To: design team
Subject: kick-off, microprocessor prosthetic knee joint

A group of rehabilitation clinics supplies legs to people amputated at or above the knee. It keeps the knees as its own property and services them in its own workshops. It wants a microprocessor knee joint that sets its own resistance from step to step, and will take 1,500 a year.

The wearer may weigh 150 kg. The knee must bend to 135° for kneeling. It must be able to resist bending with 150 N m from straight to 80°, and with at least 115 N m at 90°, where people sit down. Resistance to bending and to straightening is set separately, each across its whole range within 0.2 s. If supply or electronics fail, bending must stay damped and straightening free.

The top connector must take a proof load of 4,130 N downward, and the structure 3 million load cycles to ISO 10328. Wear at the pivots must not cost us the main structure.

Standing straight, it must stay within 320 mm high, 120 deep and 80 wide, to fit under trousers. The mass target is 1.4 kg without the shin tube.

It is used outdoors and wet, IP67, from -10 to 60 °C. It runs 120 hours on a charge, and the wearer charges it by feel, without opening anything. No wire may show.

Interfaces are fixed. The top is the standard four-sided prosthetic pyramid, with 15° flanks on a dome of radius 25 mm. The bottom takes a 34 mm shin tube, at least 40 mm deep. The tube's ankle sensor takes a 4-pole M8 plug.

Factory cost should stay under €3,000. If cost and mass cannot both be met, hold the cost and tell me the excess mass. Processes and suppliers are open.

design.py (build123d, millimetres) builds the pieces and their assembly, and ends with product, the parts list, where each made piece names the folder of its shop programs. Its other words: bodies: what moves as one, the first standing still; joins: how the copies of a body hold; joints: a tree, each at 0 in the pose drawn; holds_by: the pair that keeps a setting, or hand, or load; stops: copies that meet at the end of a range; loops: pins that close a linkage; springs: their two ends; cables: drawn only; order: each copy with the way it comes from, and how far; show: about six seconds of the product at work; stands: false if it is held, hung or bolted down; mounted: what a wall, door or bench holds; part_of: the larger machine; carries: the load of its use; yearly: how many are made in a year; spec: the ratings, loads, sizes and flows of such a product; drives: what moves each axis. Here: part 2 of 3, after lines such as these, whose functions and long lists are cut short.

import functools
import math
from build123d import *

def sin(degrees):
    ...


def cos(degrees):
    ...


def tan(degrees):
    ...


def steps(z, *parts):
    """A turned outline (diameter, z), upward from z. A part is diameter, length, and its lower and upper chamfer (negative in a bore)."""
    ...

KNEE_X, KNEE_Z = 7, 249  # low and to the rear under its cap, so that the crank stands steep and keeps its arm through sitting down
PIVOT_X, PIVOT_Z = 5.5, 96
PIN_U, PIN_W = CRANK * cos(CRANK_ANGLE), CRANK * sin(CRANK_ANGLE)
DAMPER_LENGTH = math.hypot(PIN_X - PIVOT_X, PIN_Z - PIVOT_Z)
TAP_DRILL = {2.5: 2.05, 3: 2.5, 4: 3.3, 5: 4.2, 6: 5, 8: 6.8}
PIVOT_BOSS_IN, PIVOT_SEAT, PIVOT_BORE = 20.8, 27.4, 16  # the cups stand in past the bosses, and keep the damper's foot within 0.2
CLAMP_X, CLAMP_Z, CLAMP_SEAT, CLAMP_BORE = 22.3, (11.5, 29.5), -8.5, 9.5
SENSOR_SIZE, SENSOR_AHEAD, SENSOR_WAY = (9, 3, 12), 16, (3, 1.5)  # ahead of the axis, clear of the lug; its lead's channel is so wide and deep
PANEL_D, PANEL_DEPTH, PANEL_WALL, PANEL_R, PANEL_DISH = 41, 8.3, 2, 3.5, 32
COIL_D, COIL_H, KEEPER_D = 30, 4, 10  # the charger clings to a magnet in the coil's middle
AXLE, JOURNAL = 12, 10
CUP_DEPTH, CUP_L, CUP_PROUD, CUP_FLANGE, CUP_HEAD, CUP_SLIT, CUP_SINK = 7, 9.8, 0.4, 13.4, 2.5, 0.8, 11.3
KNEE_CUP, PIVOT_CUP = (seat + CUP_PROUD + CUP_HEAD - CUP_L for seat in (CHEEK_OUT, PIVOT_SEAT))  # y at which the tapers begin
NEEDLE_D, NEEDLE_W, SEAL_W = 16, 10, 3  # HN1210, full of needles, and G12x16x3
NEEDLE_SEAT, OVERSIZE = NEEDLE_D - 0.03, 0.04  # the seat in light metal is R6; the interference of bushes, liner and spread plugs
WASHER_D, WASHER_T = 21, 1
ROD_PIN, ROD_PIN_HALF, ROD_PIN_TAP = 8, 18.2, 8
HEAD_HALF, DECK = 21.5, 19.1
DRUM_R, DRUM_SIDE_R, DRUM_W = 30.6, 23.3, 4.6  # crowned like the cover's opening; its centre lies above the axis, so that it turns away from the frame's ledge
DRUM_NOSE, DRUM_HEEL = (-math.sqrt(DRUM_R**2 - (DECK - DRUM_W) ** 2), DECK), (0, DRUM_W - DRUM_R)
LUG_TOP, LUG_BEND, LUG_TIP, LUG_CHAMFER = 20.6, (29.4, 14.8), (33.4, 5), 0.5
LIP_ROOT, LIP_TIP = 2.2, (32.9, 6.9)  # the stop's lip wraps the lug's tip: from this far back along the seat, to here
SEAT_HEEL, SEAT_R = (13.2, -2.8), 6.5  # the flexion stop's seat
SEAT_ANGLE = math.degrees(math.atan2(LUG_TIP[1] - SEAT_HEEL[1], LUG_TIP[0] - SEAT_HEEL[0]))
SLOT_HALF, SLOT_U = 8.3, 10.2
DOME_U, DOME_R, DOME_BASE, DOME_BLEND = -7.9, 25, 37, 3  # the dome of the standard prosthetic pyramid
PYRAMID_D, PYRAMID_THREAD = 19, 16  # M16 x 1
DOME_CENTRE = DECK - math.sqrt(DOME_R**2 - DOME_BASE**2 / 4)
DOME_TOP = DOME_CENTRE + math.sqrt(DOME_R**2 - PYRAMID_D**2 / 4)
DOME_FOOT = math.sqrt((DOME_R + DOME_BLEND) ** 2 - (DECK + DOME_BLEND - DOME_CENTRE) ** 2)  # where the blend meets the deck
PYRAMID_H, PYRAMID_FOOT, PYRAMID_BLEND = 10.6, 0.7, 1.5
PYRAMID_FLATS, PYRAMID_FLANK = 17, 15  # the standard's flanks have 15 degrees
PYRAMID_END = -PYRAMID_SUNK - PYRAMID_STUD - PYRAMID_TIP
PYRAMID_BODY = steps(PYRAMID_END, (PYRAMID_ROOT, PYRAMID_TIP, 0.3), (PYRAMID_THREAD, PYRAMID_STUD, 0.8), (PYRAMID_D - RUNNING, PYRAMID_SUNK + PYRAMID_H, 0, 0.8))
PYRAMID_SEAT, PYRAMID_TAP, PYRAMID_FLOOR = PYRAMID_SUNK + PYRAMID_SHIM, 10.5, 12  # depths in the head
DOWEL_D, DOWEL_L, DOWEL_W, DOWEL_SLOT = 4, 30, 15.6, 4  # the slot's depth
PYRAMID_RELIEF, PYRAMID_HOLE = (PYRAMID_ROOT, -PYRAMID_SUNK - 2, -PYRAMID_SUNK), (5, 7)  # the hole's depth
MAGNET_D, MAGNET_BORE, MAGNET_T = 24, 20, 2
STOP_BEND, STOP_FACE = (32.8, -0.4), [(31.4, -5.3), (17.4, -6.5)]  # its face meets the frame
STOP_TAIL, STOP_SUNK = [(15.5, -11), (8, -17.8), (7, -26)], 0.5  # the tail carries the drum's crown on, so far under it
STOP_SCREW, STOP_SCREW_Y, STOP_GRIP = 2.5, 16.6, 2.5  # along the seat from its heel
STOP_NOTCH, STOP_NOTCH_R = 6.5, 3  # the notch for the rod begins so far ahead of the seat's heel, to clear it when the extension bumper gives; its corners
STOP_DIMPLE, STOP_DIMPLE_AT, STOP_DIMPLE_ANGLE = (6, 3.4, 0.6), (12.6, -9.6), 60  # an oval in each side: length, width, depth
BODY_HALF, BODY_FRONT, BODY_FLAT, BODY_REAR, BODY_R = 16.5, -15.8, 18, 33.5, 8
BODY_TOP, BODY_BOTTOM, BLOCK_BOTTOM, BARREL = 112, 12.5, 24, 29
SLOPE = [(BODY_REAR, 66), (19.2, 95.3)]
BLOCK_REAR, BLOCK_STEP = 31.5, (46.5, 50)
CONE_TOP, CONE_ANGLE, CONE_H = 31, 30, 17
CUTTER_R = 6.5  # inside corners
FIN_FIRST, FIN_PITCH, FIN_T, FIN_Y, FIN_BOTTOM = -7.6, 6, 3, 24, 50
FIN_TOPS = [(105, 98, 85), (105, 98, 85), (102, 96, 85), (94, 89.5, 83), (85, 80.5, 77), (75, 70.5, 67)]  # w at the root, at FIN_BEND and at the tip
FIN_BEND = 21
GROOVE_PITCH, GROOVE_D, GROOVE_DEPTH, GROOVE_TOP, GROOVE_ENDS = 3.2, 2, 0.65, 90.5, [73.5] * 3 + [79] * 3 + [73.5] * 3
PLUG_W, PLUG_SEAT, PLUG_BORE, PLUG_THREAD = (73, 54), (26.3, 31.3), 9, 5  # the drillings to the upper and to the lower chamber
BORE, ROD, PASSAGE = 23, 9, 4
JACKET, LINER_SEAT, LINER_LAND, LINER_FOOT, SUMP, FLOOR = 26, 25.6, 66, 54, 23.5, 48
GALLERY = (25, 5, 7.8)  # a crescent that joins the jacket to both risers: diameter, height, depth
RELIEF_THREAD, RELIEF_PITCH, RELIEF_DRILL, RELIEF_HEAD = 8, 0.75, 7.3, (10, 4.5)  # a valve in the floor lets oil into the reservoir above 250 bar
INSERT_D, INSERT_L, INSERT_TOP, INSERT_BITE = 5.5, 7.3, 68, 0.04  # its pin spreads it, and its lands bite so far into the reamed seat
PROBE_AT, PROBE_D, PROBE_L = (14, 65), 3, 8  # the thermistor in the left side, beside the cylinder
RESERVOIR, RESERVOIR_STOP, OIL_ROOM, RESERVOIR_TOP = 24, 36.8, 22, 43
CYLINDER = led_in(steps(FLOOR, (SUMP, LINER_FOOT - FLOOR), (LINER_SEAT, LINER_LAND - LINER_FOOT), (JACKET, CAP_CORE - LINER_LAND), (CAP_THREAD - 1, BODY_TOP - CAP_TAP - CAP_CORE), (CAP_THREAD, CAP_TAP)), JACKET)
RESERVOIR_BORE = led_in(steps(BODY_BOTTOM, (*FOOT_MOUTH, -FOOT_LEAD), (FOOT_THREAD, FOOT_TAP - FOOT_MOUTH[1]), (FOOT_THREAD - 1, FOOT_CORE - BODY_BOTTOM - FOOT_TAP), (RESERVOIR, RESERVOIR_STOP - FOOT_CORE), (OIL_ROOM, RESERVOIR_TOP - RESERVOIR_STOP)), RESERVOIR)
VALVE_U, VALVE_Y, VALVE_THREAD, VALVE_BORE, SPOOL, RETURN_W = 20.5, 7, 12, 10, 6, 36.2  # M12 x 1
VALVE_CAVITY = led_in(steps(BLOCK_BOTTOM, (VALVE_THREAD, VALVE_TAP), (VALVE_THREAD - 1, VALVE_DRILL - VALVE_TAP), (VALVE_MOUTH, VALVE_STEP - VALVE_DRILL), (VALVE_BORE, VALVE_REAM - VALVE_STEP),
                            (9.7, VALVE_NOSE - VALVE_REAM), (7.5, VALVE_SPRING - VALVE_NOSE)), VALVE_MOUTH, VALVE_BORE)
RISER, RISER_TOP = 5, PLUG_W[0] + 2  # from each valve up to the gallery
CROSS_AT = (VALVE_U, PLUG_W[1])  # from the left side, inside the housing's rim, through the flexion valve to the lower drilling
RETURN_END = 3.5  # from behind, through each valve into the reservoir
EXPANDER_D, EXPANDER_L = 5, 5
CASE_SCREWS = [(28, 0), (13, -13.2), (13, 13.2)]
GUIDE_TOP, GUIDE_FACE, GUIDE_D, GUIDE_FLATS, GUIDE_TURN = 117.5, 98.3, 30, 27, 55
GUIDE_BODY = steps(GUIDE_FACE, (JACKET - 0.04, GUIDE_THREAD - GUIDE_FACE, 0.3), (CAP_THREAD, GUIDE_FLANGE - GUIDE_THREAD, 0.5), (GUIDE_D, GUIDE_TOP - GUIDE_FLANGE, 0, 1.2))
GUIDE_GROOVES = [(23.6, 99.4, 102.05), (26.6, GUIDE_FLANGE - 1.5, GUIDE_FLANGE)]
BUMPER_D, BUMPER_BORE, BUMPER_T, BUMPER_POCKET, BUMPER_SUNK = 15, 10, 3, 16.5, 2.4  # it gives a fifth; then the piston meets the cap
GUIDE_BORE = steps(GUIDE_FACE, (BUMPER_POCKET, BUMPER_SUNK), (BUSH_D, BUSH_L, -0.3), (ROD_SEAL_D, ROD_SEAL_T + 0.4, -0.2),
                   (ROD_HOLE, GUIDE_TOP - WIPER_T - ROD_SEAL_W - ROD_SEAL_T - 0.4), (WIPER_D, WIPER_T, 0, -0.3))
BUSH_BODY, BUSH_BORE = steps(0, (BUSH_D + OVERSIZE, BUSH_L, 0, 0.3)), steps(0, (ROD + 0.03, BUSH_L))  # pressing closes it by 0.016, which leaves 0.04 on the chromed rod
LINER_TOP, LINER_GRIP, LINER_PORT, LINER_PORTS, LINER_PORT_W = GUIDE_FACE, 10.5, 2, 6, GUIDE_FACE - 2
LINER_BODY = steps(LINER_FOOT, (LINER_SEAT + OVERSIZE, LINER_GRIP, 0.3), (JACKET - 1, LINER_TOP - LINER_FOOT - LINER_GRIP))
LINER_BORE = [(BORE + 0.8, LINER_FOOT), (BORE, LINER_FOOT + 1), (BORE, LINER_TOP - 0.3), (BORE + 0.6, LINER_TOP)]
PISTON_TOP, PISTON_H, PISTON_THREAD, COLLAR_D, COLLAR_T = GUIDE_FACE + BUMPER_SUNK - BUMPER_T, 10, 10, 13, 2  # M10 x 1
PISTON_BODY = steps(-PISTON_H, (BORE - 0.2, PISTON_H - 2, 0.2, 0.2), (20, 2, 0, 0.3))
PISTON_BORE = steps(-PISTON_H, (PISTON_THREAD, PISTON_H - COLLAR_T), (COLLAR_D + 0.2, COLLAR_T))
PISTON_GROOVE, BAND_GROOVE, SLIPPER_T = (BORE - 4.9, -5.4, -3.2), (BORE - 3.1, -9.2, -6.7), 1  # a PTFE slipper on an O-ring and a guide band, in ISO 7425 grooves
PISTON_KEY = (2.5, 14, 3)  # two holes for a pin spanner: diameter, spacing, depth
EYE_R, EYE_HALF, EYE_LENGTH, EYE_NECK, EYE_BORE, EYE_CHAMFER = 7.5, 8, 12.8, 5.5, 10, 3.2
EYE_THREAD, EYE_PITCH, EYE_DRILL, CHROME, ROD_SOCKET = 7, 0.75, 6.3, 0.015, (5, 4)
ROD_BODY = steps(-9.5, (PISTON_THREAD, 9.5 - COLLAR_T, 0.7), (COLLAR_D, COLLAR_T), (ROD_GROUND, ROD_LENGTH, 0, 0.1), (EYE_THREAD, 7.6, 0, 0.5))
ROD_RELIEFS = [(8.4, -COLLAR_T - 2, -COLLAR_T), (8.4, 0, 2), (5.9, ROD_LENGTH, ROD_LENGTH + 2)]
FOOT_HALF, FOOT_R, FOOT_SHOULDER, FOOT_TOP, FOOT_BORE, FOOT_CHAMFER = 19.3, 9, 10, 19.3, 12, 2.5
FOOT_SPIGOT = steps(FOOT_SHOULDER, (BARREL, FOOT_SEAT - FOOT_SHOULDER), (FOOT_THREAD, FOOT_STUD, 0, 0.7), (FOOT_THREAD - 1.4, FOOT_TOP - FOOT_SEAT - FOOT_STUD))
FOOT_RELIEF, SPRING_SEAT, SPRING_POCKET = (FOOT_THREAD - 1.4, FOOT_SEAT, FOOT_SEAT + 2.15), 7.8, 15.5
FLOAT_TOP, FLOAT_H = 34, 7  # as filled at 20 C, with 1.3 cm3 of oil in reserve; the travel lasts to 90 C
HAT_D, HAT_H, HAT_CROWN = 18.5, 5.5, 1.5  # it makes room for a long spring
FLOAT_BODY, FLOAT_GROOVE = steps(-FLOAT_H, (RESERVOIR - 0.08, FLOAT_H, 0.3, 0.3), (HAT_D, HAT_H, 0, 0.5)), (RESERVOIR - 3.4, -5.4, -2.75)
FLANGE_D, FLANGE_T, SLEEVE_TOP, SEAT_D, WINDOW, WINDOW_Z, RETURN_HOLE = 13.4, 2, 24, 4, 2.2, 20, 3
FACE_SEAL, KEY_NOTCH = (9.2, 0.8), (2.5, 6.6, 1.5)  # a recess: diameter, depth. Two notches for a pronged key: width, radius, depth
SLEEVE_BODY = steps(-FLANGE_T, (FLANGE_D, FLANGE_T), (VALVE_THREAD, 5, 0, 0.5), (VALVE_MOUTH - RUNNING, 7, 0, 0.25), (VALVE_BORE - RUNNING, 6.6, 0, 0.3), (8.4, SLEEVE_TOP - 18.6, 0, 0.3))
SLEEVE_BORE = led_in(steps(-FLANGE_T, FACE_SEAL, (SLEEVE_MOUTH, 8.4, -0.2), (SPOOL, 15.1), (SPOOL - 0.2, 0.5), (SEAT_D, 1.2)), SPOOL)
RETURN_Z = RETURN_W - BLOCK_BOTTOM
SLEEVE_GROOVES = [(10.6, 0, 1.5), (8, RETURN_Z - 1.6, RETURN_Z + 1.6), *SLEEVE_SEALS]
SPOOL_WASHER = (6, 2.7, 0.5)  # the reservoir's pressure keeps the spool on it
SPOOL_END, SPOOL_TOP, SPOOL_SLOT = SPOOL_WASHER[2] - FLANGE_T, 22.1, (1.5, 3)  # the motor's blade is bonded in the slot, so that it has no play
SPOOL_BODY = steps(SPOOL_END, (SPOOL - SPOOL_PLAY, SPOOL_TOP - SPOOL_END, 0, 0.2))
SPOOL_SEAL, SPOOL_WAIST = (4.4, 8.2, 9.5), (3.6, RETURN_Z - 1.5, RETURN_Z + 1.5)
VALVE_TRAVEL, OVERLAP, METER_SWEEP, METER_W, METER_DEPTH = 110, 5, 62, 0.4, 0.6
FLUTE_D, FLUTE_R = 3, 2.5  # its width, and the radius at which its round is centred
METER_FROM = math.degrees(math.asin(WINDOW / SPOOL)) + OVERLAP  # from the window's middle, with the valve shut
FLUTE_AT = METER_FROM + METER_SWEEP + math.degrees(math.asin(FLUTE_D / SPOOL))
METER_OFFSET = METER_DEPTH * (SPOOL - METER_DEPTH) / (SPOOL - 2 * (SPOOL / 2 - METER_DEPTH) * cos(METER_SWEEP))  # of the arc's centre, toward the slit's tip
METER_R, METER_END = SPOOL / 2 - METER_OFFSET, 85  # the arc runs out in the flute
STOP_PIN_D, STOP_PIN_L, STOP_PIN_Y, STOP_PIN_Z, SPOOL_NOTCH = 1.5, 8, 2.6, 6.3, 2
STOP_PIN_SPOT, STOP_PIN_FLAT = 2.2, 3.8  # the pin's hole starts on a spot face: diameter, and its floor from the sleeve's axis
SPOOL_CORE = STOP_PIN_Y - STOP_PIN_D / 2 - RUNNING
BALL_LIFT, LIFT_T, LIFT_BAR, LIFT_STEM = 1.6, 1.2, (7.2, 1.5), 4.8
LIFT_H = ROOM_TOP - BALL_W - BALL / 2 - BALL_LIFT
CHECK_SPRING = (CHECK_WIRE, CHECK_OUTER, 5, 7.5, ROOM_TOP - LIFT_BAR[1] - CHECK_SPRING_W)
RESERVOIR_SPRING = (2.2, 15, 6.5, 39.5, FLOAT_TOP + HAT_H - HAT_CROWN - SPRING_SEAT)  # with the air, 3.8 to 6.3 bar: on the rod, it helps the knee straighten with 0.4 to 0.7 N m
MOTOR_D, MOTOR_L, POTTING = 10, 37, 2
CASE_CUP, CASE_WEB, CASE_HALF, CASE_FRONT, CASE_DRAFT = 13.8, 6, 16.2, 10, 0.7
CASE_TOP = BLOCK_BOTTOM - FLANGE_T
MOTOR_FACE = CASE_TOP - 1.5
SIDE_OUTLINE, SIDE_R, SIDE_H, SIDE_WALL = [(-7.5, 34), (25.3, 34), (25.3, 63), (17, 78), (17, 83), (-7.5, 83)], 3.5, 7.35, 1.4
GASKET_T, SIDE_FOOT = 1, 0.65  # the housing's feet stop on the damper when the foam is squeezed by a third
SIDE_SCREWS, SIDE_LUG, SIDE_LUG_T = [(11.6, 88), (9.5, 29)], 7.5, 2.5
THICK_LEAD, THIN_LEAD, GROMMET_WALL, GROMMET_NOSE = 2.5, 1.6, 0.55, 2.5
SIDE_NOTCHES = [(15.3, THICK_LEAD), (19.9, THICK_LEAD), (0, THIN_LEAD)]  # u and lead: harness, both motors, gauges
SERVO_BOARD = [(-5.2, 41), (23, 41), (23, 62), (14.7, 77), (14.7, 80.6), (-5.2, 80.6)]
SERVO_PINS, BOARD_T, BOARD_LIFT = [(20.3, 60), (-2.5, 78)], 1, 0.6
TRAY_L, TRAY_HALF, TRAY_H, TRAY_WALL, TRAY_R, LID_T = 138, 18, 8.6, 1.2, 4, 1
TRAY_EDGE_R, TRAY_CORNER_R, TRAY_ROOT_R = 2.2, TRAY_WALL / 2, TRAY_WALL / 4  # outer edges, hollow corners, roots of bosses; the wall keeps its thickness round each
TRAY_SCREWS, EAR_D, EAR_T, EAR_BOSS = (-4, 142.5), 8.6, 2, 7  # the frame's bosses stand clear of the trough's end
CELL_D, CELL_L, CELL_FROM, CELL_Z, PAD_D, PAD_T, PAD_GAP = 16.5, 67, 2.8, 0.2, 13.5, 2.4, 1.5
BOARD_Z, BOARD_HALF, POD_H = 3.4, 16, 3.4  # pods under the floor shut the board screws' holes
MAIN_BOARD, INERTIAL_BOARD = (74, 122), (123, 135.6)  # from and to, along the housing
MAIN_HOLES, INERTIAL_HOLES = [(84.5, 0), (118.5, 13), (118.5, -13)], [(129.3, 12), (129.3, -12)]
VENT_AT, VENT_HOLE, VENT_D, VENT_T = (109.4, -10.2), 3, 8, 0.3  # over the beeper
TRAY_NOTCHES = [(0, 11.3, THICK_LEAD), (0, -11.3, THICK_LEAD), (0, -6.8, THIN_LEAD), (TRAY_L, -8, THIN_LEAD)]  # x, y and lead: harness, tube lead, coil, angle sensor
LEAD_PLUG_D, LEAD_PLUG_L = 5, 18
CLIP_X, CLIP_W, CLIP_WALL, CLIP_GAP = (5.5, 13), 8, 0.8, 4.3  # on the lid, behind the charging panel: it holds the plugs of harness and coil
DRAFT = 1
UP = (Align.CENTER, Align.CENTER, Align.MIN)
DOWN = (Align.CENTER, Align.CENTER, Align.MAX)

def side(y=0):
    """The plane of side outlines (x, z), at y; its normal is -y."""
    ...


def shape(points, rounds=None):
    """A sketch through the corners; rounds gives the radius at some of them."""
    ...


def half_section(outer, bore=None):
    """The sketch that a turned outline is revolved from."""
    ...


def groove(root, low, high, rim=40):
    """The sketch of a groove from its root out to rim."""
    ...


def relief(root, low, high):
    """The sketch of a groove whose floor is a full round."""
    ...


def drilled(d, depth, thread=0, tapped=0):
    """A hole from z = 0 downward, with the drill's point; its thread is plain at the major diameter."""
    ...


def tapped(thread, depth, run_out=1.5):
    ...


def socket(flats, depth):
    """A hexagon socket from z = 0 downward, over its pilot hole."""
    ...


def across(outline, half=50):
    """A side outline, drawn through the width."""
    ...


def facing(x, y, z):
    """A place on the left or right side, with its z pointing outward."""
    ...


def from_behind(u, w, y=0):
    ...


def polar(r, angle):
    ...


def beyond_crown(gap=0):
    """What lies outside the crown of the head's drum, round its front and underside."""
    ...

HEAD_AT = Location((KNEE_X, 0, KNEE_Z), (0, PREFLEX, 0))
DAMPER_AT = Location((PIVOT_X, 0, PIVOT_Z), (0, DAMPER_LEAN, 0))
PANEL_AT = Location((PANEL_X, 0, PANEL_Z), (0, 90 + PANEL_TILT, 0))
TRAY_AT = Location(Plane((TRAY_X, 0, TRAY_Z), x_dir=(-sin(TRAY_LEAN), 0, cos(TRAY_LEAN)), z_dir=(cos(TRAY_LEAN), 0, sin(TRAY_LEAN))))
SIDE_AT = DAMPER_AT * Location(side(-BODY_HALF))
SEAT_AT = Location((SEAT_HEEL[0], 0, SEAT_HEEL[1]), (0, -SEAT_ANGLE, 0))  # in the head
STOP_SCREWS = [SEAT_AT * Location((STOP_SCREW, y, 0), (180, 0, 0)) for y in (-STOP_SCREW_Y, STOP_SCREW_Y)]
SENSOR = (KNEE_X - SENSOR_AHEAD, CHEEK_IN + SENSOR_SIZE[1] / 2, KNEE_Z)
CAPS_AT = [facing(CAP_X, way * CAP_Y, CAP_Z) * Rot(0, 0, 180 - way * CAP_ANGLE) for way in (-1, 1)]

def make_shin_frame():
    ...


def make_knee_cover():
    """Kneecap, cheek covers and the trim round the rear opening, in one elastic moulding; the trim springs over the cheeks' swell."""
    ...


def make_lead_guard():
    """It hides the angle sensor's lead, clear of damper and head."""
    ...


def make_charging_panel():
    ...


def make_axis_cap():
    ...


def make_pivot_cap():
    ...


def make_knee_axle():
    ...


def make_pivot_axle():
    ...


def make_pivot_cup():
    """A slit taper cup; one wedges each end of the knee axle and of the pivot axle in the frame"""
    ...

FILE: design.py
# ---- Knee head
def head_outline():
    """Drum, deck and lugs from the side."""
    with BuildSketch() as outline:
        with BuildLine():
            ThreePointArc(DRUM_NOSE, (-DRUM_R, DRUM_W), DRUM_HEEL)
            Polyline(DRUM_HEEL, SEAT_HEEL, Vector(LUG_TIP) - polar(LIP_ROOT, SEAT_ANGLE), LIP_TIP)
            Spline(LIP_TIP, LUG_BEND, (LUG_TOP, DECK), tangents=[(-0.27, 1), (-1, 0)])
            Line((LUG_TOP, DECK), DRUM_NOSE)
        make_face()
        fillet(outline.vertices().sort_by_distance((*SEAT_HEEL, 0))[0], SEAT_R)
    return outline.sketch


def dome_outline():
    """Half of the dome, with its blend into the deck."""
    top, foot, centre = (PYRAMID_D / 2, DOME_TOP), (DOME_FOOT, DECK), Vector(0, DOME_CENTRE)
    blend = centre + (Vector(DOME_FOOT, DECK + DOME_BLEND) - centre).normalized() * DOME_R
    with BuildSketch() as outline:
        with BuildLine():
            RadiusArc(top, blend, DOME_R)
            RadiusArc(blend, foot, -DOME_BLEND)
            Polyline(foot, (DOME_FOOT, DECK - 1), (0, DECK - 1), (0, DOME_TOP), top)
        make_face()
    return outline.sketch


def make_knee_head():
    with BuildPart() as head:
        add(across(head_outline(), HEAD_HALF))
        rims = [edge for face in head.faces().filter_by(Plane.XZ) for edge in face.edges()]
        chamfer([edge for edge in rims if edge.center().Z > LIP_TIP[1] and edge.geom_type != GeomType.CIRCLE], LUG_CHAMFER)
        revolve(Pos(DOME_U, 0, 0) * side() * dome_outline(), Axis((DOME_U, 0, 0), (0, 0, 1)))
        add(beyond_crown(), mode=Mode.SUBTRACT)
        with Locations((SLOT_U + 15, 0, 0)):
            Box(30, 2 * SLOT_HALF, 60, mode=Mode.SUBTRACT)
        hole = steps(-PYRAMID_FLOOR, (PYRAMID_THREAD - 1, PYRAMID_FLOOR - PYRAMID_TAP), (PYRAMID_THREAD, PYRAMID_TAP - PYRAMID_SEAT), (PYRAMID_D, PYRAMID_SEAT + 1))
        revolve(Pos(DOME_U, 0, DOME_TOP) * half_section(hole), Axis((DOME_U, 0, 0), (0, 0, 1)), mode=Mode.SUBTRACT)
        with Locations(from_behind(SLOT_U, DOWEL_W)):
            add(drilled(DOWEL_D - 0.02, DOWEL_L + 2), mode=Mode.SUBTRACT)
        for way in (-1, 1):
            with Locations(facing(0, way * HEAD_HALF, 0)):
                CounterSinkHole(NEEDLE_SEAT / 2, NEEDLE_D / 2 + 0.4, HEAD_HALF, 90)
            with Locations(facing(PIN_U, way * HEAD_HALF, PIN_W)):
                CounterSinkHole(ROD_PIN / 2, 11.3 / 2, HEAD_HALF, 90)
        with BuildSketch(side(HEAD_HALF)):
            Circle(MAGNET_D / 2 + 0.05)
            Circle(MAGNET_BORE / 2 - 0.05, mode=Mode.SUBTRACT)
        extrude(amount=MAGNET_T + 0.2, mode=Mode.SUBTRACT)
        with Locations(*STOP_SCREWS):
            add(tapped(3, 6.5), mode=Mode.SUBTRACT)
            Cylinder(3 / 2, 2, align=UP, mode=Mode.SUBTRACT)
    return head.part


def make_pyramid():
    """The standard four-sided prosthetic pyramid."""
    neck = (PYRAMID_FLATS / 2 - (PYRAMID_H - PYRAMID_FOOT) * tan(PYRAMID_FLANK), PYRAMID_FOOT)
    flank = across(shape([neck, (PYRAMID_D, PYRAMID_FOOT), (PYRAMID_D, PYRAMID_H), (PYRAMID_FLATS / 2, PYRAMID_H)], {neck: PYRAMID_BLEND}), PYRAMID_D)
    with BuildPart() as pyramid:
        revolve(half_section(PYRAMID_BODY), Axis.Z)
        revolve(relief(*PYRAMID_RELIEF), Axis.Z, mode=Mode.SUBTRACT)
        with PolarLocations(0, 4):
            add(flank, mode=Mode.SUBTRACT)
        with Locations((0, 0, PYRAMID_END)):
            Box(PYRAMID_D, DOWEL_D + 0.02, DOWEL_SLOT, align=UP, mode=Mode.SUBTRACT)
        with Locations((0, 0, PYRAMID_H)):
            add(drilled(*PYRAMID_HOLE), mode=Mode.SUBTRACT)
            Cone(PYRAMID_HOLE[0] / 2 - 0.1, PYRAMID_HOLE[0] / 2 + 0.5, 0.6, align=DOWN, mode=Mode.SUBTRACT)
    return pyramid.part


def stop_outline():
    with BuildSketch() as outline:
        with BuildLine():
            ThreePointArc(LUG_TIP, STOP_BEND, STOP_FACE[0])
            Polyline(*STOP_FACE, *STOP_TAIL, DRUM_HEEL, (0, 0), (PIN_U, PIN_W), LIP_TIP, LUG_TIP)
        make_face()
        add(head_outline(), mode=Mode.SUBTRACT)
    return outline.sketch


def make_flexion_stop():
    """The buffer for the full range, in a hard grade (70 Shore D); thicker ones, which take off 7.5, 15 or 22.5 degrees, fit the same two screws."""
    with BuildPart() as stop:
        add(across(stop_outline(), HEAD_HALF - 0.2))
        add(beyond_crown(-STOP_SUNK), mode=Mode.SUBTRACT)
        with BuildSketch(Plane(SEAT_AT * Pos(-STOP_NOTCH, 0, 5))):
            RectangleRounded(60, 2 * SLOT_HALF, STOP_NOTCH_R, align=(Align.MIN, Align.CENTER))
        extrude(amount=-60, mode=Mode.SUBTRACT)
        with Locations(*(at * Pos(0, 0, STOP_GRIP) for at in STOP_SCREWS)):
            Cone(3, 3.3, 12, align=UP, mode=Mode.SUBTRACT)
            Cylinder(3.4 / 2, STOP_GRIP + 1, align=DOWN, mode=Mode.SUBTRACT)
        length, width, depth = STOP_DIMPLE
        for way in (-1, 1):
            with BuildSketch(side(way * (HEAD_HALF - 0.2))):
                with Locations(STOP_DIMPLE_AT):
                    SlotOverall(length, width, rotation=STOP_DIMPLE_ANGLE)
            extrude(amount=way * depth, taper=45, mode=Mode.SUBTRACT)
    return stop.part

# ---- Damper
def body_outline():
    """The damper body from the side."""
    step = (BLOCK_REAR, BLOCK_STEP[0])
    return shape([(BODY_FRONT, BLOCK_BOTTOM), (BLOCK_REAR, BLOCK_BOTTOM), step, (BODY_REAR, BLOCK_STEP[1]), *SLOPE, (BODY_FLAT, SLOPE[1][1]), (BODY_FLAT, BODY_TOP), (BODY_FRONT, BODY_TOP)], {step: CUTTER_R})


def fin_outline(root, bend, tip):
    """A cooling fin from behind (y, w)."""
    low, high = (BODY_HALF, FIN_BOTTOM), (BODY_HALF, root)
    corners = [(BODY_HALF - 1, FIN_BOTTOM - 4), (BODY_HALF, FIN_BOTTOM - 4), low, (FIN_Y, FIN_BOTTOM + FIN_Y - BODY_HALF), (FIN_Y, tip), (FIN_BEND, bend), high, (BODY_HALF, root + 3), (BODY_HALF - 1, root + 3)]
    return shape(corners, {low: CUTTER_R, high: CUTTER_R})


def pad_outline():
    """The raised rear block from behind (y, w)."""
    corners = [(BODY_HALF, SLOPE[1][1]), (-BODY_HALF, SLOPE[1][1])]
    return shape([(-BODY_HALF, 0), (BODY_HALF, 0), *corners], dict.fromkeys(corners, BODY_R - 1))


def rear_grooves():
    """The centre line of each groove in the sloping face, from its upper to its lower end."""
    low, high = (Vector(u, 0, w) for u, w in SLOPE)
    out = (high - low).normalized().cross(Vector(0, -1, 0)) * (GROOVE_D / 2 - GROOVE_DEPTH)
    on_face = lambda w, y: low + (high - low) * ((w - low.Z) / (high.Z - low.Z)) + out + Vector(0, y, 0)
    return [tuple(on_face(w, (k - 4) * GROOVE_PITCH) for w in (GROOVE_TOP, end)) for k, end in enumerate(GROOVE_ENDS)]


def plugged_drillings():
    """The mouth and the depth of each oil way that an expander plug shuts."""
    return [(facing(CROSS_AT[0], -BODY_HALF, CROSS_AT[1]), BODY_HALF), *((from_behind(BLOCK_REAR, RETURN_W, y), BLOCK_REAR - RETURN_END) for y in (-VALVE_Y, VALVE_Y))]


def make_damper_body():
    with BuildPart() as body:
        with BuildSketch():
            with Locations(((BODY_FRONT + BODY_REAR) / 2, 0)):
                RectangleRounded(BODY_REAR - BODY_FRONT, 2 * BODY_HALF, BODY_R)
        extrude(amount=BODY_TOP)
        add(across(body_outline()), mode=Mode.INTERSECT)
        with BuildSketch(Plane.YZ.offset(BODY_FLAT)):
            Rectangle(3 * BODY_HALF, 2 * BODY_TOP)
            add(pad_outline(), mode=Mode.SUBTRACT)
        extrude(amount=BODY_REAR, dir=(1, 0, 0), mode=Mode.SUBTRACT)
        for k, tops in enumerate(FIN_TOPS):
            extrude(Plane.YZ.offset(FIN_FIRST + k * FIN_PITCH) * fin_outline(*tops), FIN_T, dir=(1, 0, 0))
        revolve(side() * shape([(CONE_TOP / 2, BODY_TOP), (CONE_TOP / 2 + CONE_H * tan(CONE_ANGLE), BODY_TOP - CONE_H), (BODY_REAR, BODY_TOP)]), Axis.Z, mode=Mode.SUBTRACT)
        with Locations((0, 0, BODY_BOTTOM)):
            Cylinder(BARREL / 2, BLOCK_BOTTOM - BODY_BOTTOM, align=UP)
        for top, end in rear_grooves():
            with BuildPart(mode=Mode.PRIVATE) as flute:
                with Locations(Plane((top + end) / 2, z_dir=top - end, x_dir=(0, 1, 0))):
                    Cylinder(GROOVE_D / 2, (top - end).length + GROOVE_D)
                fillet(flute.edges().filter_by(GeomType.CIRCLE), GROOVE_D / 2 - 0.02)
            add(flute.part, mode=Mode.SUBTRACT)
        # Cylinder, reservoir and valve cavities
        revolve(half_section(CYLINDER), Axis.Z, mode=Mode.SUBTRACT)
        revolve(half_section(RESERVOIR_BORE), Axis.Z, mode=Mode.SUBTRACT)
        for y in (-VALVE_Y, VALVE_Y):
            revolve(Pos(VALVE_U, y) * half_section(VALVE_CAVITY), Axis((VALVE_U, y, 0), (0, 0, 1)), mode=Mode.SUBTRACT)
            with Locations(Location((VALVE_U, y, BLOCK_BOTTOM), (180, 0, 0))):
                add(drilled(RISER, RISER_TOP - BLOCK_BOTTOM), mode=Mode.SUBTRACT)
        with Locations((VALVE_U, -VALVE_Y, INSERT_TOP)):
            Cylinder(INSERT_D / 2, INSERT_TOP - BLOCK_BOTTOM, align=DOWN, mode=Mode.SUBTRACT)
        with Locations((0, 0, FLOOR)):
            Cylinder(RELIEF_THREAD / 2, FLOOR - RESERVOIR_TOP, align=DOWN, mode=Mode.SUBTRACT)
        # Oil ways
        across_gallery, height, depth = GALLERY
        reach = (JACKET - across_gallery) / 2 + depth
        with BuildSketch(Plane.XY.offset(PLUG_W[0])):
            SlotCenterPoint((reach / 2, 0), (reach, 0), across_gallery)
        extrude(amount=height / 2, both=True, mode=Mode.SUBTRACT)
        for w, seat in zip(PLUG_W, PLUG_SEAT):
            with Locations(from_behind(seat, w)):
                Cylinder(PLUG_BORE / 2, 10, align=UP, mode=Mode.SUBTRACT)
                add(drilled(TAP_DRILL[PLUG_THREAD], seat - 9, PLUG_THREAD, 5.2), mode=Mode.SUBTRACT)
        for at, depth in plugged_drillings():
            with Locations(at):
                add(drilled(PASSAGE, depth), mode=Mode.SUBTRACT)
                Cylinder(EXPANDER_D / 2, EXPANDER_L + 0.1, align=DOWN, mode=Mode.SUBTRACT)
        with Locations(facing(PROBE_AT[0], -BODY_HALF, PROBE_AT[1])):
            add(drilled(PROBE_D + 0.1, PROBE_L), mode=Mode.SUBTRACT)
        # Screws of the side housing and of the servo case
        with Locations(*(facing(u, -BODY_HALF, w) for u, w in SIDE_SCREWS)):
            add(tapped(2.5, 5.7, 0.8), mode=Mode.SUBTRACT)
        with Locations(*(Location((*at, BLOCK_BOTTOM), (180, 0, 0)) for at in CASE_SCREWS)):
            add(tapped(2.5, 5.7, 0.8), mode=Mode.SUBTRACT)
    return body.part


def make_liner():
    """The gap round it leads the upper chamber's oil down to the gallery."""
    with BuildPart() as liner:
        revolve(half_section(LINER_BODY, LINER_BORE), Axis.Z)
        with Locations((0, 0, LINER_PORT_W)), PolarLocations(BORE / 2, LINER_PORTS):
            Cylinder(LINER_PORT / 2, 4, rotation=(0, 90, 0), mode=Mode.SUBTRACT)
    return liner.part


def make_guide_cap():
    with BuildPart() as cap:
        revolve(half_section(GUIDE_BODY, GUIDE_BORE), Axis.Z)
        for ring in GUIDE_GROOVES:
            revolve(groove(*ring), Axis.Z, mode=Mode.SUBTRACT)
        with Locations((0, 0, BODY_TOP + 1.2)), PolarLocations(GUIDE_FLATS / 2 + 2, 2):
            Box(4, GUIDE_D, 10, align=UP, mode=Mode.SUBTRACT)
    return cap.part


def make_rod_bush():
    with BuildPart() as bush:
        revolve(half_section(BUSH_BODY, BUSH_BORE), Axis.Z)
    return bush.part


def ring(outer, bore, height):
    """A plain ring or disc on z = 0."""
    with BuildPart() as part:
        with BuildSketch():
            Circle(outer / 2)
            if bore:
                Circle(bore / 2, mode=Mode.SUBTRACT)
        extrude(amount=height)
    return part.part


def make_extension_bumper():
    return ring(BUMPER_D, BUMPER_BORE, BUMPER_T)


def make_piston():
    d, spacing, depth = PISTON_KEY
    with BuildPart() as piston:
        revolve(half_section(PISTON_BODY, PISTON_BORE), Axis.Z)
        for ring_groove in (PISTON_GROOVE, BAND_GROOVE):
            revolve(groove(*ring_groove), Axis.Z, mode=Mode.SUBTRACT)
        with Locations(Location((0, 0, -PISTON_H), (180, 0, 0))), PolarLocations(spacing / 2, 2):
            add(drilled(d, depth), mode=Mode.SUBTRACT)
    return piston.part


def make_piston_rod():
    with BuildPart() as rod:
        revolve(half_section(ROD_BODY), Axis.Z)
        for neck in ROD_RELIEFS:
            revolve(relief(*neck), Axis.Z, mode=Mode.SUBTRACT)
        with Locations(Location((0, 0, ROD_BODY[0][1]), (180, 0, 0))):
            add(socket(*ROD_SOCKET), mode=Mode.SUBTRACT)
    return rod.part


def eye_outline():
    with BuildSketch() as outline:
        with BuildLine():
            top = ThreePointArc(polar(EYE_R, -12), (0, EYE_R), polar(EYE_R, 192))
            Polyline(top @ 1, (-EYE_NECK, -EYE_LENGTH), (EYE_NECK, -EYE_LENGTH), top @ 0)
        make_face()
    return outline.sketch


def make_rod_eye():
    with BuildPart() as eye:
        add(across(eye_outline(), EYE_HALF))
        for way in (-1, 1):
            corner = shape([(way * (EYE_HALF - EYE_CHAMFER), -EYE_LENGTH), (way * EYE_HALF, -EYE_LENGTH), (way * EYE_HALF, EYE_CHAMFER / tan(30) - EYE_LENGTH)])
            extrude(Plane.YZ * corner, EYE_R, both=True, mode=Mode.SUBTRACT)
            with Locations(facing(0, way * EYE_HALF, 0)):
                CounterSinkHole(EYE_BORE / 2, EYE_BORE / 2 + 0.3, EYE_HALF, 90)
        Cylinder(EYE_THREAD / 2, EYE_LENGTH, align=DOWN, mode=Mode.SUBTRACT)
    return eye.part


def make_sensor_foot():
    """It bends between its two bushes, and the gauges under it read the damper's force"""
    with BuildPart() as foot:
        with Locations((0, 0, -FOOT_R)):
            Box(2 * FOOT_R, 2 * FOOT_HALF, FOOT_R + FOOT_SHOULDER, align=UP)
        chamfer(foot.faces().sort_by(Axis.Z)[0].edges().filter_by(Axis.Y), FOOT_CHAMFER)
        revolve(half_section(FOOT_SPIGOT), Axis.Z)
        revolve(groove(*FOOT_RELIEF), Axis.Z, mode=Mode.SUBTRACT)
        with Locations((0, 0, SPRING_SEAT)):
            Cylinder(SPRING_POCKET / 2, FOOT_TOP, align=UP, mode=Mode.SUBTRACT)
        with Locations(facing(0, -FOOT_HALF, 0), facing(0, FOOT_HALF, 0)):
            CounterSinkHole(FOOT_BORE / 2, FOOT_BORE / 2 + 0.4, FOOT_HALF, 90)
    return foot.part


def make_reservoir_piston():
    with BuildPart() as piston:
        revolve(half_section(FLOAT_BODY), Axis.Z)
        revolve(groove(*FLOAT_GROOVE), Axis.Z, mode=Mode.SUBTRACT)
        with Locations((0, 0, HAT_H - HAT_CROWN)):
            Cylinder(SPRING_POCKET / 2, FLOAT_H + HAT_H, align=DOWN, mode=Mode.SUBTRACT)
    return piston.part


def make_valve_sleeve():
    """Two opposed windows lead in from the chamber, two holes out to the reservoir; the check ball sits on its nose."""
    with BuildPart() as sleeve:
        revolve(half_section(SLEEVE_BODY, SLEEVE_BORE), Axis.Z)
        for ring_groove in SLEEVE_GROOVES:
            revolve(groove(*ring_groove), Axis.Z, mode=Mode.SUBTRACT)
        for d, z in ((WINDOW, WINDOW_Z), (RETURN_HOLE, RETURN_Z)):
            with Locations((0, 0, z)):
                Cylinder(d / 2, 2 * VALVE_BORE, rotation=(0, 90, 0), mode=Mode.SUBTRACT)
        with Locations((0, STOP_PIN_Y, STOP_PIN_Z)):
            Cylinder((STOP_PIN_D + 0.05) / 2, 2 * VALVE_BORE, rotation=(0, 90, 0), mode=Mode.SUBTRACT)
        with Locations(from_behind(STOP_PIN_FLAT, STOP_PIN_Z, STOP_PIN_Y)):
            Cylinder(STOP_PIN_SPOT / 2, VALVE_BORE / 2, align=UP, mode=Mode.SUBTRACT)
        width, radius, depth = KEY_NOTCH
        with BuildSketch(Plane.XY.offset(-FLANGE_T)):
            with PolarLocations(radius + 1, 2):
                SlotCenterToCenter(2, width)
        extrude(amount=depth, mode=Mode.SUBTRACT)
    return sleeve.part


def spool_core():
    """What the stop pin's notch leaves: two flats, the valve's travel apart, and a round between them."""
    corner = polar(SPOOL_CORE / cos(VALVE_TRAVEL / 2), 90 + VALVE_TRAVEL / 2)
    far = tuple(Vector(corner) + polar(2 * SPOOL, 180 + VALVE_TRAVEL))[:2]
    return shape([corner, far, (SPOOL, far[1]), (SPOOL, SPOOL_CORE)], {corner: SPOOL_CORE})


def meter_floor(angle, out=0):
    """A point on the floor of a metering slit, or out from it, so many degrees round its arc from the tip."""
    return tuple(Vector(polar(METER_OFFSET, METER_FROM)) + polar(METER_R + out, METER_FROM + angle))[:2]


def make_valve_spool():
    """Drawn as it lies when shut, with the windows along x; it opens clockwise."""
    with BuildPart() as spool:
        revolve(half_section(SPOOL_BODY), Axis.Z)
        for ring_groove in (SPOOL_SEAL, SPOOL_WAIST):
            revolve(groove(*ring_groove), Axis.Z, mode=Mode.SUBTRACT)
        with BuildSketch(Plane.XY.offset(RETURN_Z)):
            with PolarLocations(FLUTE_R + FLUTE_D / 2, 2, FLUTE_AT):
                SlotCenterToCenter(FLUTE_D, FLUTE_D)
        extrude(amount=SPOOL_TOP, mode=Mode.SUBTRACT)
        with BuildSketch(mode=Mode.PRIVATE) as slit:
            with BuildLine():
                ThreePointArc(meter_floor(0), meter_floor(METER_END / 2), meter_floor(METER_END))
                Polyline(meter_floor(METER_END), meter_floor(METER_END, 3), meter_floor(METER_END / 2, 4), meter_floor(-10, 1), meter_floor(0))
            make_face()
        for turn in (0, 180):
            extrude(Pos(0, 0, WINDOW_Z) * Rot(0, 0, turn) * slit.sketch, METER_W / 2, both=True, mode=Mode.SUBTRACT)
        with BuildSketch(Plane.XY.offset(STOP_PIN_Z)):
            Circle(SPOOL)
            add(spool_core(), mode=Mode.SUBTRACT)
        extrude(amount=SPOOL_NOTCH / 2, both=True, mode=Mode.SUBTRACT)
        with Locations((0, 0, SPOOL_END)):
            Box(SPOOL_SLOT[0], 2 * SPOOL, SPOOL_SLOT[1], align=UP, mode=Mode.SUBTRACT)
    return spool.part


def lift_outline():
    bar, stem, under = LIFT_BAR[0] / 2, LIFT_STEM / 2, -LIFT_BAR[1]
    return [(-bar, 0), (-bar, under), (-stem, under), (-stem, -LIFT_H), (stem, -LIFT_H), (stem, under), (bar, under), (bar, 0)]


def make_lift_stop():
    with BuildPart() as stop:
        extrude(shape(lift_outline()), LIFT_T, dir=(0, 0, 1))
    return stop.part


def coil_spring(wire, outer, coils, free, fitted):
    return ring(outer, outer - 2 * wire, fitted)


def make_check_spring():
    return coil_spring(*CHECK_SPRING)


def make_reservoir_spring():
    return coil_spring(*RESERVOIR_SPRING)


# ---- Housings and boards
def notch(lead):
    """The seat of a grommet, from the rim inward."""
    half = lead / 2 + GROMMET_WALL
    with BuildSketch() as outline:
        with BuildLine():
            bottom = CenterArc((0, half), half, 2, 176)
            Polyline(bottom @ 1, (-half - 0.06, 0), (half + 0.06, 0), bottom @ 0)
        make_face()
    return outline.sketch


def tray_wall(x, y):
    """A place on the rim of the housing's end wall, with its z pointing out."""
    way = 1 if x else -1
    return Plane((x, y, TRAY_H), x_dir=(0, -way, 0), z_dir=(way, 0, 0))


def case_outline(front):
    """The servo case's plate, from front to the rear of the block."""
    corners = [(front, -CASE_HALF), (BLOCK_REAR - 5, -CASE_HALF), (BLOCK_REAR + 0.5, -VALVE_Y), (BLOCK_REAR + 0.5, VALVE_Y), (BLOCK_REAR - 5, CASE_HALF), (front, CASE_HALF)]
    return shape(corners, dict.fromkeys(corners[1:5], 3))


def make_servo_case():
    """Two cups for the gearmotors, on a plate that the valve sleeves' flanges locate and seal"""
    valves, depth = [(VALVE_U, y) for y in (-VALVE_Y, VALVE_Y)], MOTOR_L + POTTING
    with BuildPart() as case:
        with BuildSketch(Plane.XY.offset(MOTOR_FACE)):
            add(case_outline(CASE_FRONT))
            Circle(BARREL / 2 + 0.2, mode=Mode.SUBTRACT)
        extrude(amount=CASE_TOP - MOTOR_FACE, dir=(0, 0, 1))
        # What bears on the damper, under the three screws
        with BuildSketch(Plane.XY.offset(CASE_TOP)):
            add(case_outline(VALVE_U + 1))
        extrude(amount=FLANGE_T, dir=(0, 0, 1), taper=2 * DRAFT)
        with Locations(*((*at, CASE_TOP) for at in CASE_SCREWS[1:])):
            Cone(2.7, 2.6, FLANGE_T, align=UP)
        with Locations(*((*at, CASE_TOP) for at in valves)):
            Cylinder(FLANGE_D / 2 + 0.1, FLANGE_T, align=UP, mode=Mode.SUBTRACT)
        with Locations((VALVE_U, 0, CASE_TOP)):
            Box(6, 2 * VALVE_Y, FLANGE_T, align=UP, mode=Mode.SUBTRACT)
        with BuildSketch(Plane.XY.offset(MOTOR_FACE)):
            with Locations((VALVE_U, 0)):
                Rectangle(CASE_WEB, VALVE_Y)
        extrude(amount=-depth, taper=CASE_DRAFT)
        with Locations(*((*at, MOTOR_FACE) for at in valves)):
            Cone(CASE_CUP / 2 - depth * tan(CASE_DRAFT), CASE_CUP / 2, depth, align=DOWN)
            Cone(MOTOR_D / 2 + 0.1 + depth * tan(CASE_DRAFT), MOTOR_D / 2 + 0.1, depth, align=DOWN, mode=Mode.SUBTRACT)
        with Locations(*((*at, MOTOR_FACE) for at in valves + CASE_SCREWS)):
            Cone(2.9 / 2, 3.1 / 2, 5, align=UP, mode=Mode.SUBTRACT)
    return case.part


def side_outline(inward=0):
    with BuildSketch() as outline:
        add(shape(SIDE_OUTLINE, {corner: SIDE_R for k, corner in enumerate(SIDE_OUTLINE) if k != 3}))
        if inward:
            offset(amount=-inward, kind=Kind.INTERSECTION)
    return outline.sketch


def side_lugs():
    with BuildSketch() as lugs:
        for (u, w), way in zip(SIDE_SCREWS, (-1, 1)):
            with Locations((u, w + way * 2)):
                RectangleRounded(SIDE_LUG, SIDE_LUG + 3, 2)
        add(side_outline(SIDE_WALL / 2), mode=Mode.SUBTRACT)
    return lugs.sketch


def side_housing_outside():
    with BuildPart() as housing:
        extrude(side_outline(), SIDE_H, dir=(0, 0, 1), taper=2 * DRAFT)
        fillet(housing.faces().sort_by(Axis.Z)[-1].edges(), 2)
        extrude(side_lugs(), SIDE_LUG_T, dir=(0, 0, 1))
        with Locations(*SIDE_SCREWS):
            Cylinder(SIDE_LUG / 2 - 0.6, SIDE_FOOT, align=DOWN)
            Cylinder(2.9 / 2, SIDE_H, mode=Mode.SUBTRACT)
    return housing.part


def make_side_housing():
    roof = SIDE_H - SIDE_WALL
    with BuildPart() as room:
        extrude(side_outline(SIDE_WALL), roof, dir=(0, 0, 1), taper=2 * DRAFT)
        fillet(room.faces().sort_by(Axis.Z)[-1].edges(), 0.6)
    with BuildPart() as housing:
        add(side_housing_outside())
        add(room.part, mode=Mode.SUBTRACT)
        with Locations(*((*at, roof) for at in SERVO_PINS)):
            Cylinder(2.2, BOARD_LIFT, align=DOWN)
            Cylinder(0.95, BOARD_LIFT + BOARD_T + 0.8, align=DOWN)
        for u, lead in SIDE_NOTCHES:
            extrude(side(SIDE_OUTLINE[0][1]) * Pos(u, 0) * notch(lead), 2 * SIDE_WALL, both=True, mode=Mode.SUBTRACT)
    return housing.part


def make_side_gasket():
    """A whole pad, so that the drillings' mouths under it let no water past the rim"""
    with BuildPart() as gasket:
        extrude(side_outline(), GASKET_T, dir=(0, 0, 1))
        with Locations(PROBE_AT):
            Cylinder(PROBE_D / 2 + 0.5, GASKET_T, align=UP, mode=Mode.SUBTRACT)
    return gasket.part


def board_outline(start, end):
    return [(start, -BOARD_HALF), (end, -BOARD_HALF), (end, BOARD_HALF), (start, BOARD_HALF)]


def board(corners, holes, d):
    with BuildPart() as bare:
        extrude(shape(corners), BOARD_T, dir=(0, 0, 1))
        with Locations(*holes):
            Cylinder(d / 2, BOARD_T, align=UP, mode=Mode.SUBTRACT)
    return bare.part


def clipped(corners, size=1.5):
    """The corners of a board, cut off to clear the housing's rounds."""
    out = []
    for before, corner, after in zip([corners[-1], *corners], corners, [*corners[1:], corners[0]]):
        ways = [(Vector(*p) - Vector(*corner)).normalized() for p in (before, after)]
        out += [(corner[0] + v.X * size, corner[1] + v.Y * size) for v in ways] if ways[0].dot(ways[1]) > -0.1 else [corner]
    return out


def flipped(points):
    """The servo board's parts face the damper, so it is drawn from that side."""
    return [(-u, w) for u, w in points]


def make_main_board():
    return board(clipped(board_outline(*MAIN_BOARD)), MAIN_HOLES, 2.4)


def make_inertial_board():
    return board(clipped(board_outline(*INERTIAL_BOARD)), INERTIAL_HOLES, 2.4)


def make_servo_board():
    return board(clipped(flipped(SERVO_BOARD)), flipped(SERVO_PINS), 2)

def tray_body(wall):
    """The electronics housing as a solid, less a wall: a flat tray with a trough for the cell, which runs out in its lower end wall."""
    radius, end = CELL_D / 2 + 0.15 + TRAY_WALL - wall, CELL_FROM + CELL_L + PAD_GAP + TRAY_WALL - wall
    with BuildPart() as blank:
        with Locations((TRAY_L / 2, 0, wall)):
            Box(2 * TRAY_L, 4 * TRAY_HALF, 2 * TRAY_H, align=UP)
        with BuildPart():
            with Locations((-1, 0, CELL_Z)):
                Cylinder(radius, TRAY_L, rotation=(0, 90, 0), align=UP)
            split(bisect_by=Plane((end, 0, CELL_Z), z_dir=(cos(DRAFT), 0, -sin(DRAFT))), keep=Keep.BOTTOM)
    with BuildPart() as body:
        with BuildSketch(Plane.XY.offset(TRAY_H)):
            with Locations((TRAY_L / 2, 0)):
                RectangleRounded(TRAY_L - 2 * wall, 2 * (TRAY_HALF - wall), TRAY_R - wall)
        extrude(amount=-TRAY_H - CELL_D, taper=DRAFT)
        add(blank.part, mode=Mode.INTERSECT)
        fillet([e for e in body.edges() if e.center().X > CELL_L and e.bounding_box().min.Z < -1], TRAY_EDGE_R - wall)
        floor = body.faces().filter_by(Plane.XY).sort_by(Axis.Z)[0]
        fillet([e for e in floor.edges() if TRAY_R < e.center().X < end + 1 and abs(e.center().Y) < radius + 1], TRAY_CORNER_R + wall)
        floor = body.faces().filter_by(Plane.XY).sort_by(Axis.Z)[0]
        fillet(floor.edges().sort_by(Axis.X)[-1], TRAY_EDGE_R - wall)  # it runs on all round the floor and the trough
    return body.part


def tray_outside():
    with BuildPart() as housing:
        add(tray_body(0))
        for x, way in zip(TRAY_SCREWS, (1, -1)):
            with BuildSketch(Plane.XY.offset(TRAY_H)):
                SlotCenterPoint((x + way, 0), (x, 0), EAR_D)
            extrude(amount=-TRAY_H, taper=DRAFT)
            with Locations((x, 0, 0)):
                Cylinder(3.4 / 2, EAR_T, align=UP, mode=Mode.SUBTRACT)
        with Locations(*MAIN_HOLES, *INERTIAL_HOLES):
            Cone(1.7, 2.3, POD_H, align=DOWN)
        fillet(housing.edges(Select.LAST).filter_by(GeomType.CIRCLE).group_by(Axis.Z)[-1], TRAY_ROOT_R)
        fillet(housing.edges().filter_by_position(Axis.Z, -POD_H - 0.01, -POD_H + 0.01).filter_by(GeomType.CIRCLE), 1)
    return housing.part


def make_electronics_housing():
    with BuildPart() as housing:
        add(tray_outside())
        add(tray_body(TRAY_WALL), mode=Mode.SUBTRACT)
        with Locations(*((x, 0, EAR_T) for x in TRAY_SCREWS)):
            Cone(3, 3.15, TRAY_H - EAR_T, align=UP, mode=Mode.SUBTRACT)
        with Locations(*((*at, BOARD_Z) for at in MAIN_HOLES + INERTIAL_HOLES)):
            Cylinder(2.3, BOARD_Z - TRAY_WALL, align=DOWN)
            fillet(housing.edges(Select.LAST).filter_by(GeomType.CIRCLE).group_by(Axis.Z)[0], TRAY_ROOT_R)
            Cone(1.6 / 2, 1.8 / 2, 6, align=DOWN, mode=Mode.SUBTRACT)
        for x, y, lead in TRAY_NOTCHES:
            extrude(tray_wall(x, y) * notch(lead), 2 * TRAY_WALL, both=True, mode=Mode.SUBTRACT)
    return housing.part


def make_electronics_lid():
    with BuildPart() as lid:
        with BuildSketch():
            with Locations((TRAY_L / 2, 0)):
                RectangleRounded(TRAY_L, 2 * TRAY_HALF, TRAY_R)
        extrude(amount=LID_T)
        chamfer(lid.faces().sort_by(Axis.Z)[-1].edges(), 0.4)
        with Locations(VENT_AT):
            Cylinder(VENT_HOLE / 2, LID_T, align=UP, mode=Mode.SUBTRACT)
        # Ribs that centre it in the housing
        with Locations(*((TRAY_L / 2, way * (TRAY_HALF - TRAY_WALL - 0.6), 0) for way in (-1, 1))):
            Box(TRAY_L - 2 * TRAY_R - 2, 0.9, 1, align=DOWN)
    return lid.part


def make_cell_pad():
    return ring(PAD_D, 0, PAD_T)


# ---- Bought parts
def o_ring(bore, cord):
    with BuildPart() as part:
        Torus((bore + cord) / 2, cord / 2)
    return part.part


def in_groove(ring_groove):
    return Pos(0, 0, (ring_groove[1] + ring_groove[2]) / 2)


def dowel(d, length):
    with BuildPart() as pin:
        revolve(half_section(steps(0, (d, length, d / 10, d / 10))), Axis.Z)
    return pin.part


def disc_magnet(d, height):
    with BuildPart() as magnet:
        revolve(half_section(steps(0, (d, height, 0.2, 0.2))), Axis.Z)
    return magnet.part


def u_cup(bore, outer, height):
    """A rod seal as moulded: its lips, which open downward, stand out past its seat."""
    middle = (bore + outer) / 2
    lips = [(outer, height), (outer + 0.5, 0.3), (outer - 1, 0), (middle, height / 2), (bore + 1, 0), (bore - 0.5, 0.3), (bore, height)]
    with BuildPart() as cup:
        revolve(side() * shape([(d / 2, z) for d, z in lips]), Axis.Z)
    return cup.part


def plug_clip():
    """Two sprung claws on a self-adhesive base."""
    first, second = CLIP_X
    with BuildPart() as clip:
        with BuildSketch(side()):
            with Locations(((first + second) / 2, 0)):
                Rectangle(second - first + LEAD_PLUG_D + 2 * CLIP_WALL, CLIP_WALL, align=(Align.CENTER, Align.MIN))
            with Locations(*((x, 1 + LEAD_PLUG_D / 2) for x in CLIP_X)):
                Circle(LEAD_PLUG_D / 2 + CLIP_WALL)
                Circle(LEAD_PLUG_D / 2, mode=Mode.SUBTRACT)
                Rectangle(CLIP_GAP, LEAD_PLUG_D, align=(Align.CENTER, Align.MIN), mode=Mode.SUBTRACT)
        extrude(amount=CLIP_W / 2, both=True)
    return clip.part


def cap_screw(d, length, head, height, flats):
    with BuildPart() as screw:
        revolve(half_section(steps(-length, (d, length, d / 12), (head, height, 0, d / 12))), Axis.Z)
        with BuildSketch(Plane.XY.offset(height)):
            RegularPolygon(flats / 2, 6, major_radius=False)
        extrude(amount=-0.6 * height, mode=Mode.SUBTRACT)
    return screw.part


def countersunk_screw(d, length, head, flats):
    with BuildPart() as screw:
        revolve(half_section([(d, -length), (d, (d - head) / 2), (head, 0)]), Axis.Z)
        with BuildSketch():
            RegularPolygon(flats / 2, 6, major_radius=False)
        extrude(amount=-0.45 * d, mode=Mode.SUBTRACT)
    return screw.part


def pan_screw(d, length, head, height):
    with BuildPart() as screw:
        revolve(half_section(steps(-length, (d, length, d / 5), (head, height, 0, height / 3))), Axis.Z)
        with Locations((0, 0, height)), PolarLocations(0, 2, angular_range=180):
            Box(d * 0.9, 0.5, 0.9, align=DOWN, mode=Mode.SUBTRACT)
    return screw.part


def flanged_bush(bore, outer, length, flange):
    with BuildPart() as bush:
        revolve(half_section(steps(1 - length, (outer, length - 1, 0.3), (flange, 1)), steps(1 - length, (bore, length))), Axis.Z)
    return bush.part


def ball(d):
    with BuildPart() as part:
        Sphere(d / 2)
    return part.part


def block(length, width, height):
    with BuildPart() as part:
        Box(length, width, height)
    return part.part


def grommet(lead):
    with BuildPart() as part:
        extrude(notch(lead), TRAY_WALL, dir=(0, 0, -1))
        with Locations((0, lead / 2 + GROMMET_WALL, 0)):
            Cone(lead / 2 + GROMMET_WALL - 0.05, lead / 2 + 0.3, GROMMET_NOSE, align=UP)
            Cylinder(lead / 2, 4 * GROMMET_NOSE, mode=Mode.SUBTRACT)
    return part.part


def motor_shaft():
    with BuildPart() as shaft:
        Cylinder(1.25, CASE_TOP - MOTOR_FACE, align=UP)
        Box(SPOOL_SLOT[0] - 0.04, 2, CASE_TOP - MOTOR_FACE + SPOOL_WASHER[2] + SPOOL_SLOT[1] - 0.4, align=UP)
        Cylinder(1.25, 3, align=DOWN)
    return shaft.part


def gearmotor():
    with BuildPart() as motor:
        Cylinder(MOTOR_D / 2, MOTOR_L, align=DOWN)
        Cylinder(1.28, 3.05, align=DOWN, mode=Mode.SUBTRACT)
    return motor.part


def lead_plug():
    with BuildPart() as plug:
        revolve(half_section(steps(0, (LEAD_PLUG_D, LEAD_PLUG_L, 0.8, 0.8))), Axis.Z)
    return plug.part


def tube_plug():
    with BuildPart() as plug:
        revolve(half_section(steps(-28, (7, 6, 0.5), (9, 14, 0.5, 1.5), (5.5, 8, 0, 0.7))), Axis.Z)
    return plug.part


# ---- Places
LEFT_RIGHT = (-1, 1)
PIN_AT = DAMPER_AT * Pos(0, 0, DAMPER_LENGTH)
PISTON_AT = DAMPER_AT * Pos(0, 0, PISTON_TOP)
FLOAT_AT = DAMPER_AT * Pos(0, 0, FLOAT_TOP)
VALVES_AT = [DAMPER_AT * Pos(VALVE_U, way * VALVE_Y, BLOCK_BOTTOM) for way in LEFT_RIGHT]
SPOOLS_AT = [VALVES_AT[0], VALVES_AT[1] * Rot(0, 0, -VALVE_TRAVEL)]  # standing: flexion shut, extension open
TO_MOTOR = Pos(0, 0, MOTOR_FACE - BLOCK_BOTTOM)
SERVO_BOARD_AT = SIDE_AT * Location((0, 0, SIDE_FOOT + SIDE_H - SIDE_WALL - BOARD_LIFT), (0, 180, 0))
BOARDS_AT = TRAY_AT * Pos(0, 0, BOARD_Z)
ALONG_TRAY = Rot(0, 90, 0)
VIBRATOR = (52, 13.2, TRAY_WALL + 2.2)
TUBE_PLUG = (0, 0, 30)
LID_AT = TRAY_AT * Pos(0, 0, TRAY_H + LID_T)
HARNESS_PLUG_AT, COIL_PLUG_AT = (LID_AT * Location((x, -way * LEAD_PLUG_L / 2, 1 + LEAD_PLUG_D / 2), (-90 * way, 0, 0)) for x, way in zip(CLIP_X, (1, -1)))
TRAY_WAYS = [TRAY_AT * Location(tray_wall(x, y)) for x, y, _ in TRAY_NOTCHES]
SIDE_WAYS = [SIDE_AT * Pos(u, 0, SIDE_FOOT) * Location(side(SIDE_OUTLINE[0][1])) for u, _ in SIDE_NOTCHES]

if __name__ == "__main__":
    axis_cap, pivot_cup, pivot_cap, lift_stop = make_axis_cap(), make_pivot_cup(), make_pivot_cap(), make_lift_stop()
    sleeve, spool, check_spring, cell_pad = make_valve_sleeve(), make_valve_spool(), make_check_spring(), make_cell_pad()
    expander, shaft, motor = ring(EXPANDER_D + OVERSIZE, 0, EXPANDER_L), motor_shaft(), gearmotor()
    m3_screw, small_screw, cup_screw = cap_screw(3, 8, 5.5, 3, 2.5), cap_screw(2.5, 8, 4.5, 2.5, 2), countersunk_screw(5, 12, 11.2, 3)
    assembly = Compound(children=[
        Location() * make_shin_frame(),  # Shin frame-1
        Location() * make_knee_cover(),  # Knee cover-1
        PANEL_AT * make_charging_panel(),  # Charging panel-1
        PANEL_AT * Pos(0, 0, -PANEL_WALL - COIL_H) * ring(COIL_D, KEEPER_D + 0.4, COIL_H),  # Charging coil-1
        PANEL_AT * Pos(0, 0, -PANEL_WALL - COIL_H) * disc_magnet(KEEPER_D, COIL_H),  # Charger magnet-1
        *[at * axis_cap for at in CAPS_AT],  # Axis cap
        *[facing(PIVOT_X, way * PIVOT_SEAT, PIVOT_Z) * Rot(0, 0, 90 + 90 * way) * pivot_cap for way in LEFT_RIGHT],  # Pivot cap
        *[facing(CLAMP_X, CLAMP_SEAT, z) * cap_screw(5, 20, 8.5, 5, 4) for z in CLAMP_Z],  # Clamp screw
        facing(KNEE_X, 0, KNEE_Z) * make_knee_axle(),  # Knee axle-1
        *[facing(KNEE_X, way * (KNEE_CUP + CUP_L - 0.05), KNEE_Z) * cup_screw for way in LEFT_RIGHT],  # Axle screw
        *[facing(KNEE_X, way * (HEAD_HALF + 0.05), KNEE_Z) * ring(WASHER_D, AXLE + 0.2, WASHER_T) for way in LEFT_RIGHT],  # Thrust washer
        facing(PIVOT_X, 0, PIVOT_Z) * make_pivot_axle(),  # Pivot axle-1
        *[facing(x, way * y, z) * pivot_cup for x, y, z in ((PIVOT_X, PIVOT_CUP, PIVOT_Z), (KNEE_X, KNEE_CUP, KNEE_Z)) for way in LEFT_RIGHT],  # Pivot cup
        *[facing(PIVOT_X, way * (PIVOT_CUP + CUP_L - 0.05), PIVOT_Z) * cup_screw for way in LEFT_RIGHT],  # Pivot screw
        Pos(SENSOR) * block(*SENSOR_SIZE),  # Knee angle sensor-1
        Location() * make_lead_guard(),  # Lead guard-1
        TRAY_AT * make_electronics_housing(),  # Electronics housing-1
        TRAY_AT * Pos(0, 0, TRAY_H) * make_electronics_lid(),  # Electronics lid-1
        LID_AT * plug_clip(),  # Plug clip-1
        *[TRAY_AT * Pos(x, 0, EAR_T) * m3_screw for x in TRAY_SCREWS],  # Housing screw
        TRAY_AT * Pos(CELL_FROM, 0, CELL_Z) * ALONG_TRAY * ring(CELL_D, 0, CELL_L),  # Battery-1
        *[TRAY_AT * Pos(x - PAD_T / 2, 0, CELL_Z) * ALONG_TRAY * cell_pad for x in (CELL_FROM - PAD_GAP / 2, CELL_FROM + CELL_L + PAD_GAP / 2)],  # Cell pad
        TRAY_AT * Pos(VIBRATOR) * block(11, 4.4, 4.4),  # Vibrator-1
        BOARDS_AT * make_main_board(),  # Main board-1
        BOARDS_AT * make_inertial_board(),  # Inertial board-1
        *[BOARDS_AT * Pos(x, y, BOARD_T) * pan_screw(2.2, 6.5, 4.2, 1.8) for x, y in MAIN_HOLES + INERTIAL_HOLES],  # Board screw
        *[at * grommet(THICK_LEAD) for at in (*TRAY_WAYS[:2], *SIDE_WAYS[:2])],  # Grommet
        *[at * grommet(THIN_LEAD) for at in (*TRAY_WAYS[2:], SIDE_WAYS[2])],  # Small grommet
        TRAY_AT * Pos(*VENT_AT, TRAY_H - VENT_T) * ring(VENT_D, 0, VENT_T),  # Vent membrane-1
        Pos(TUBE_PLUG) * tube_plug(),  # Tube plug-1
        HARNESS_PLUG_AT * lead_plug(),  # Lead plug-1
        COIL_PLUG_AT * lead_plug(),  # Coil plug-1
        HEAD_AT * make_knee_head(),  # Knee head-1
        HEAD_AT * Pos(DOME_U, 0, DOME_TOP) * make_pyramid(),  # Pyramid-1
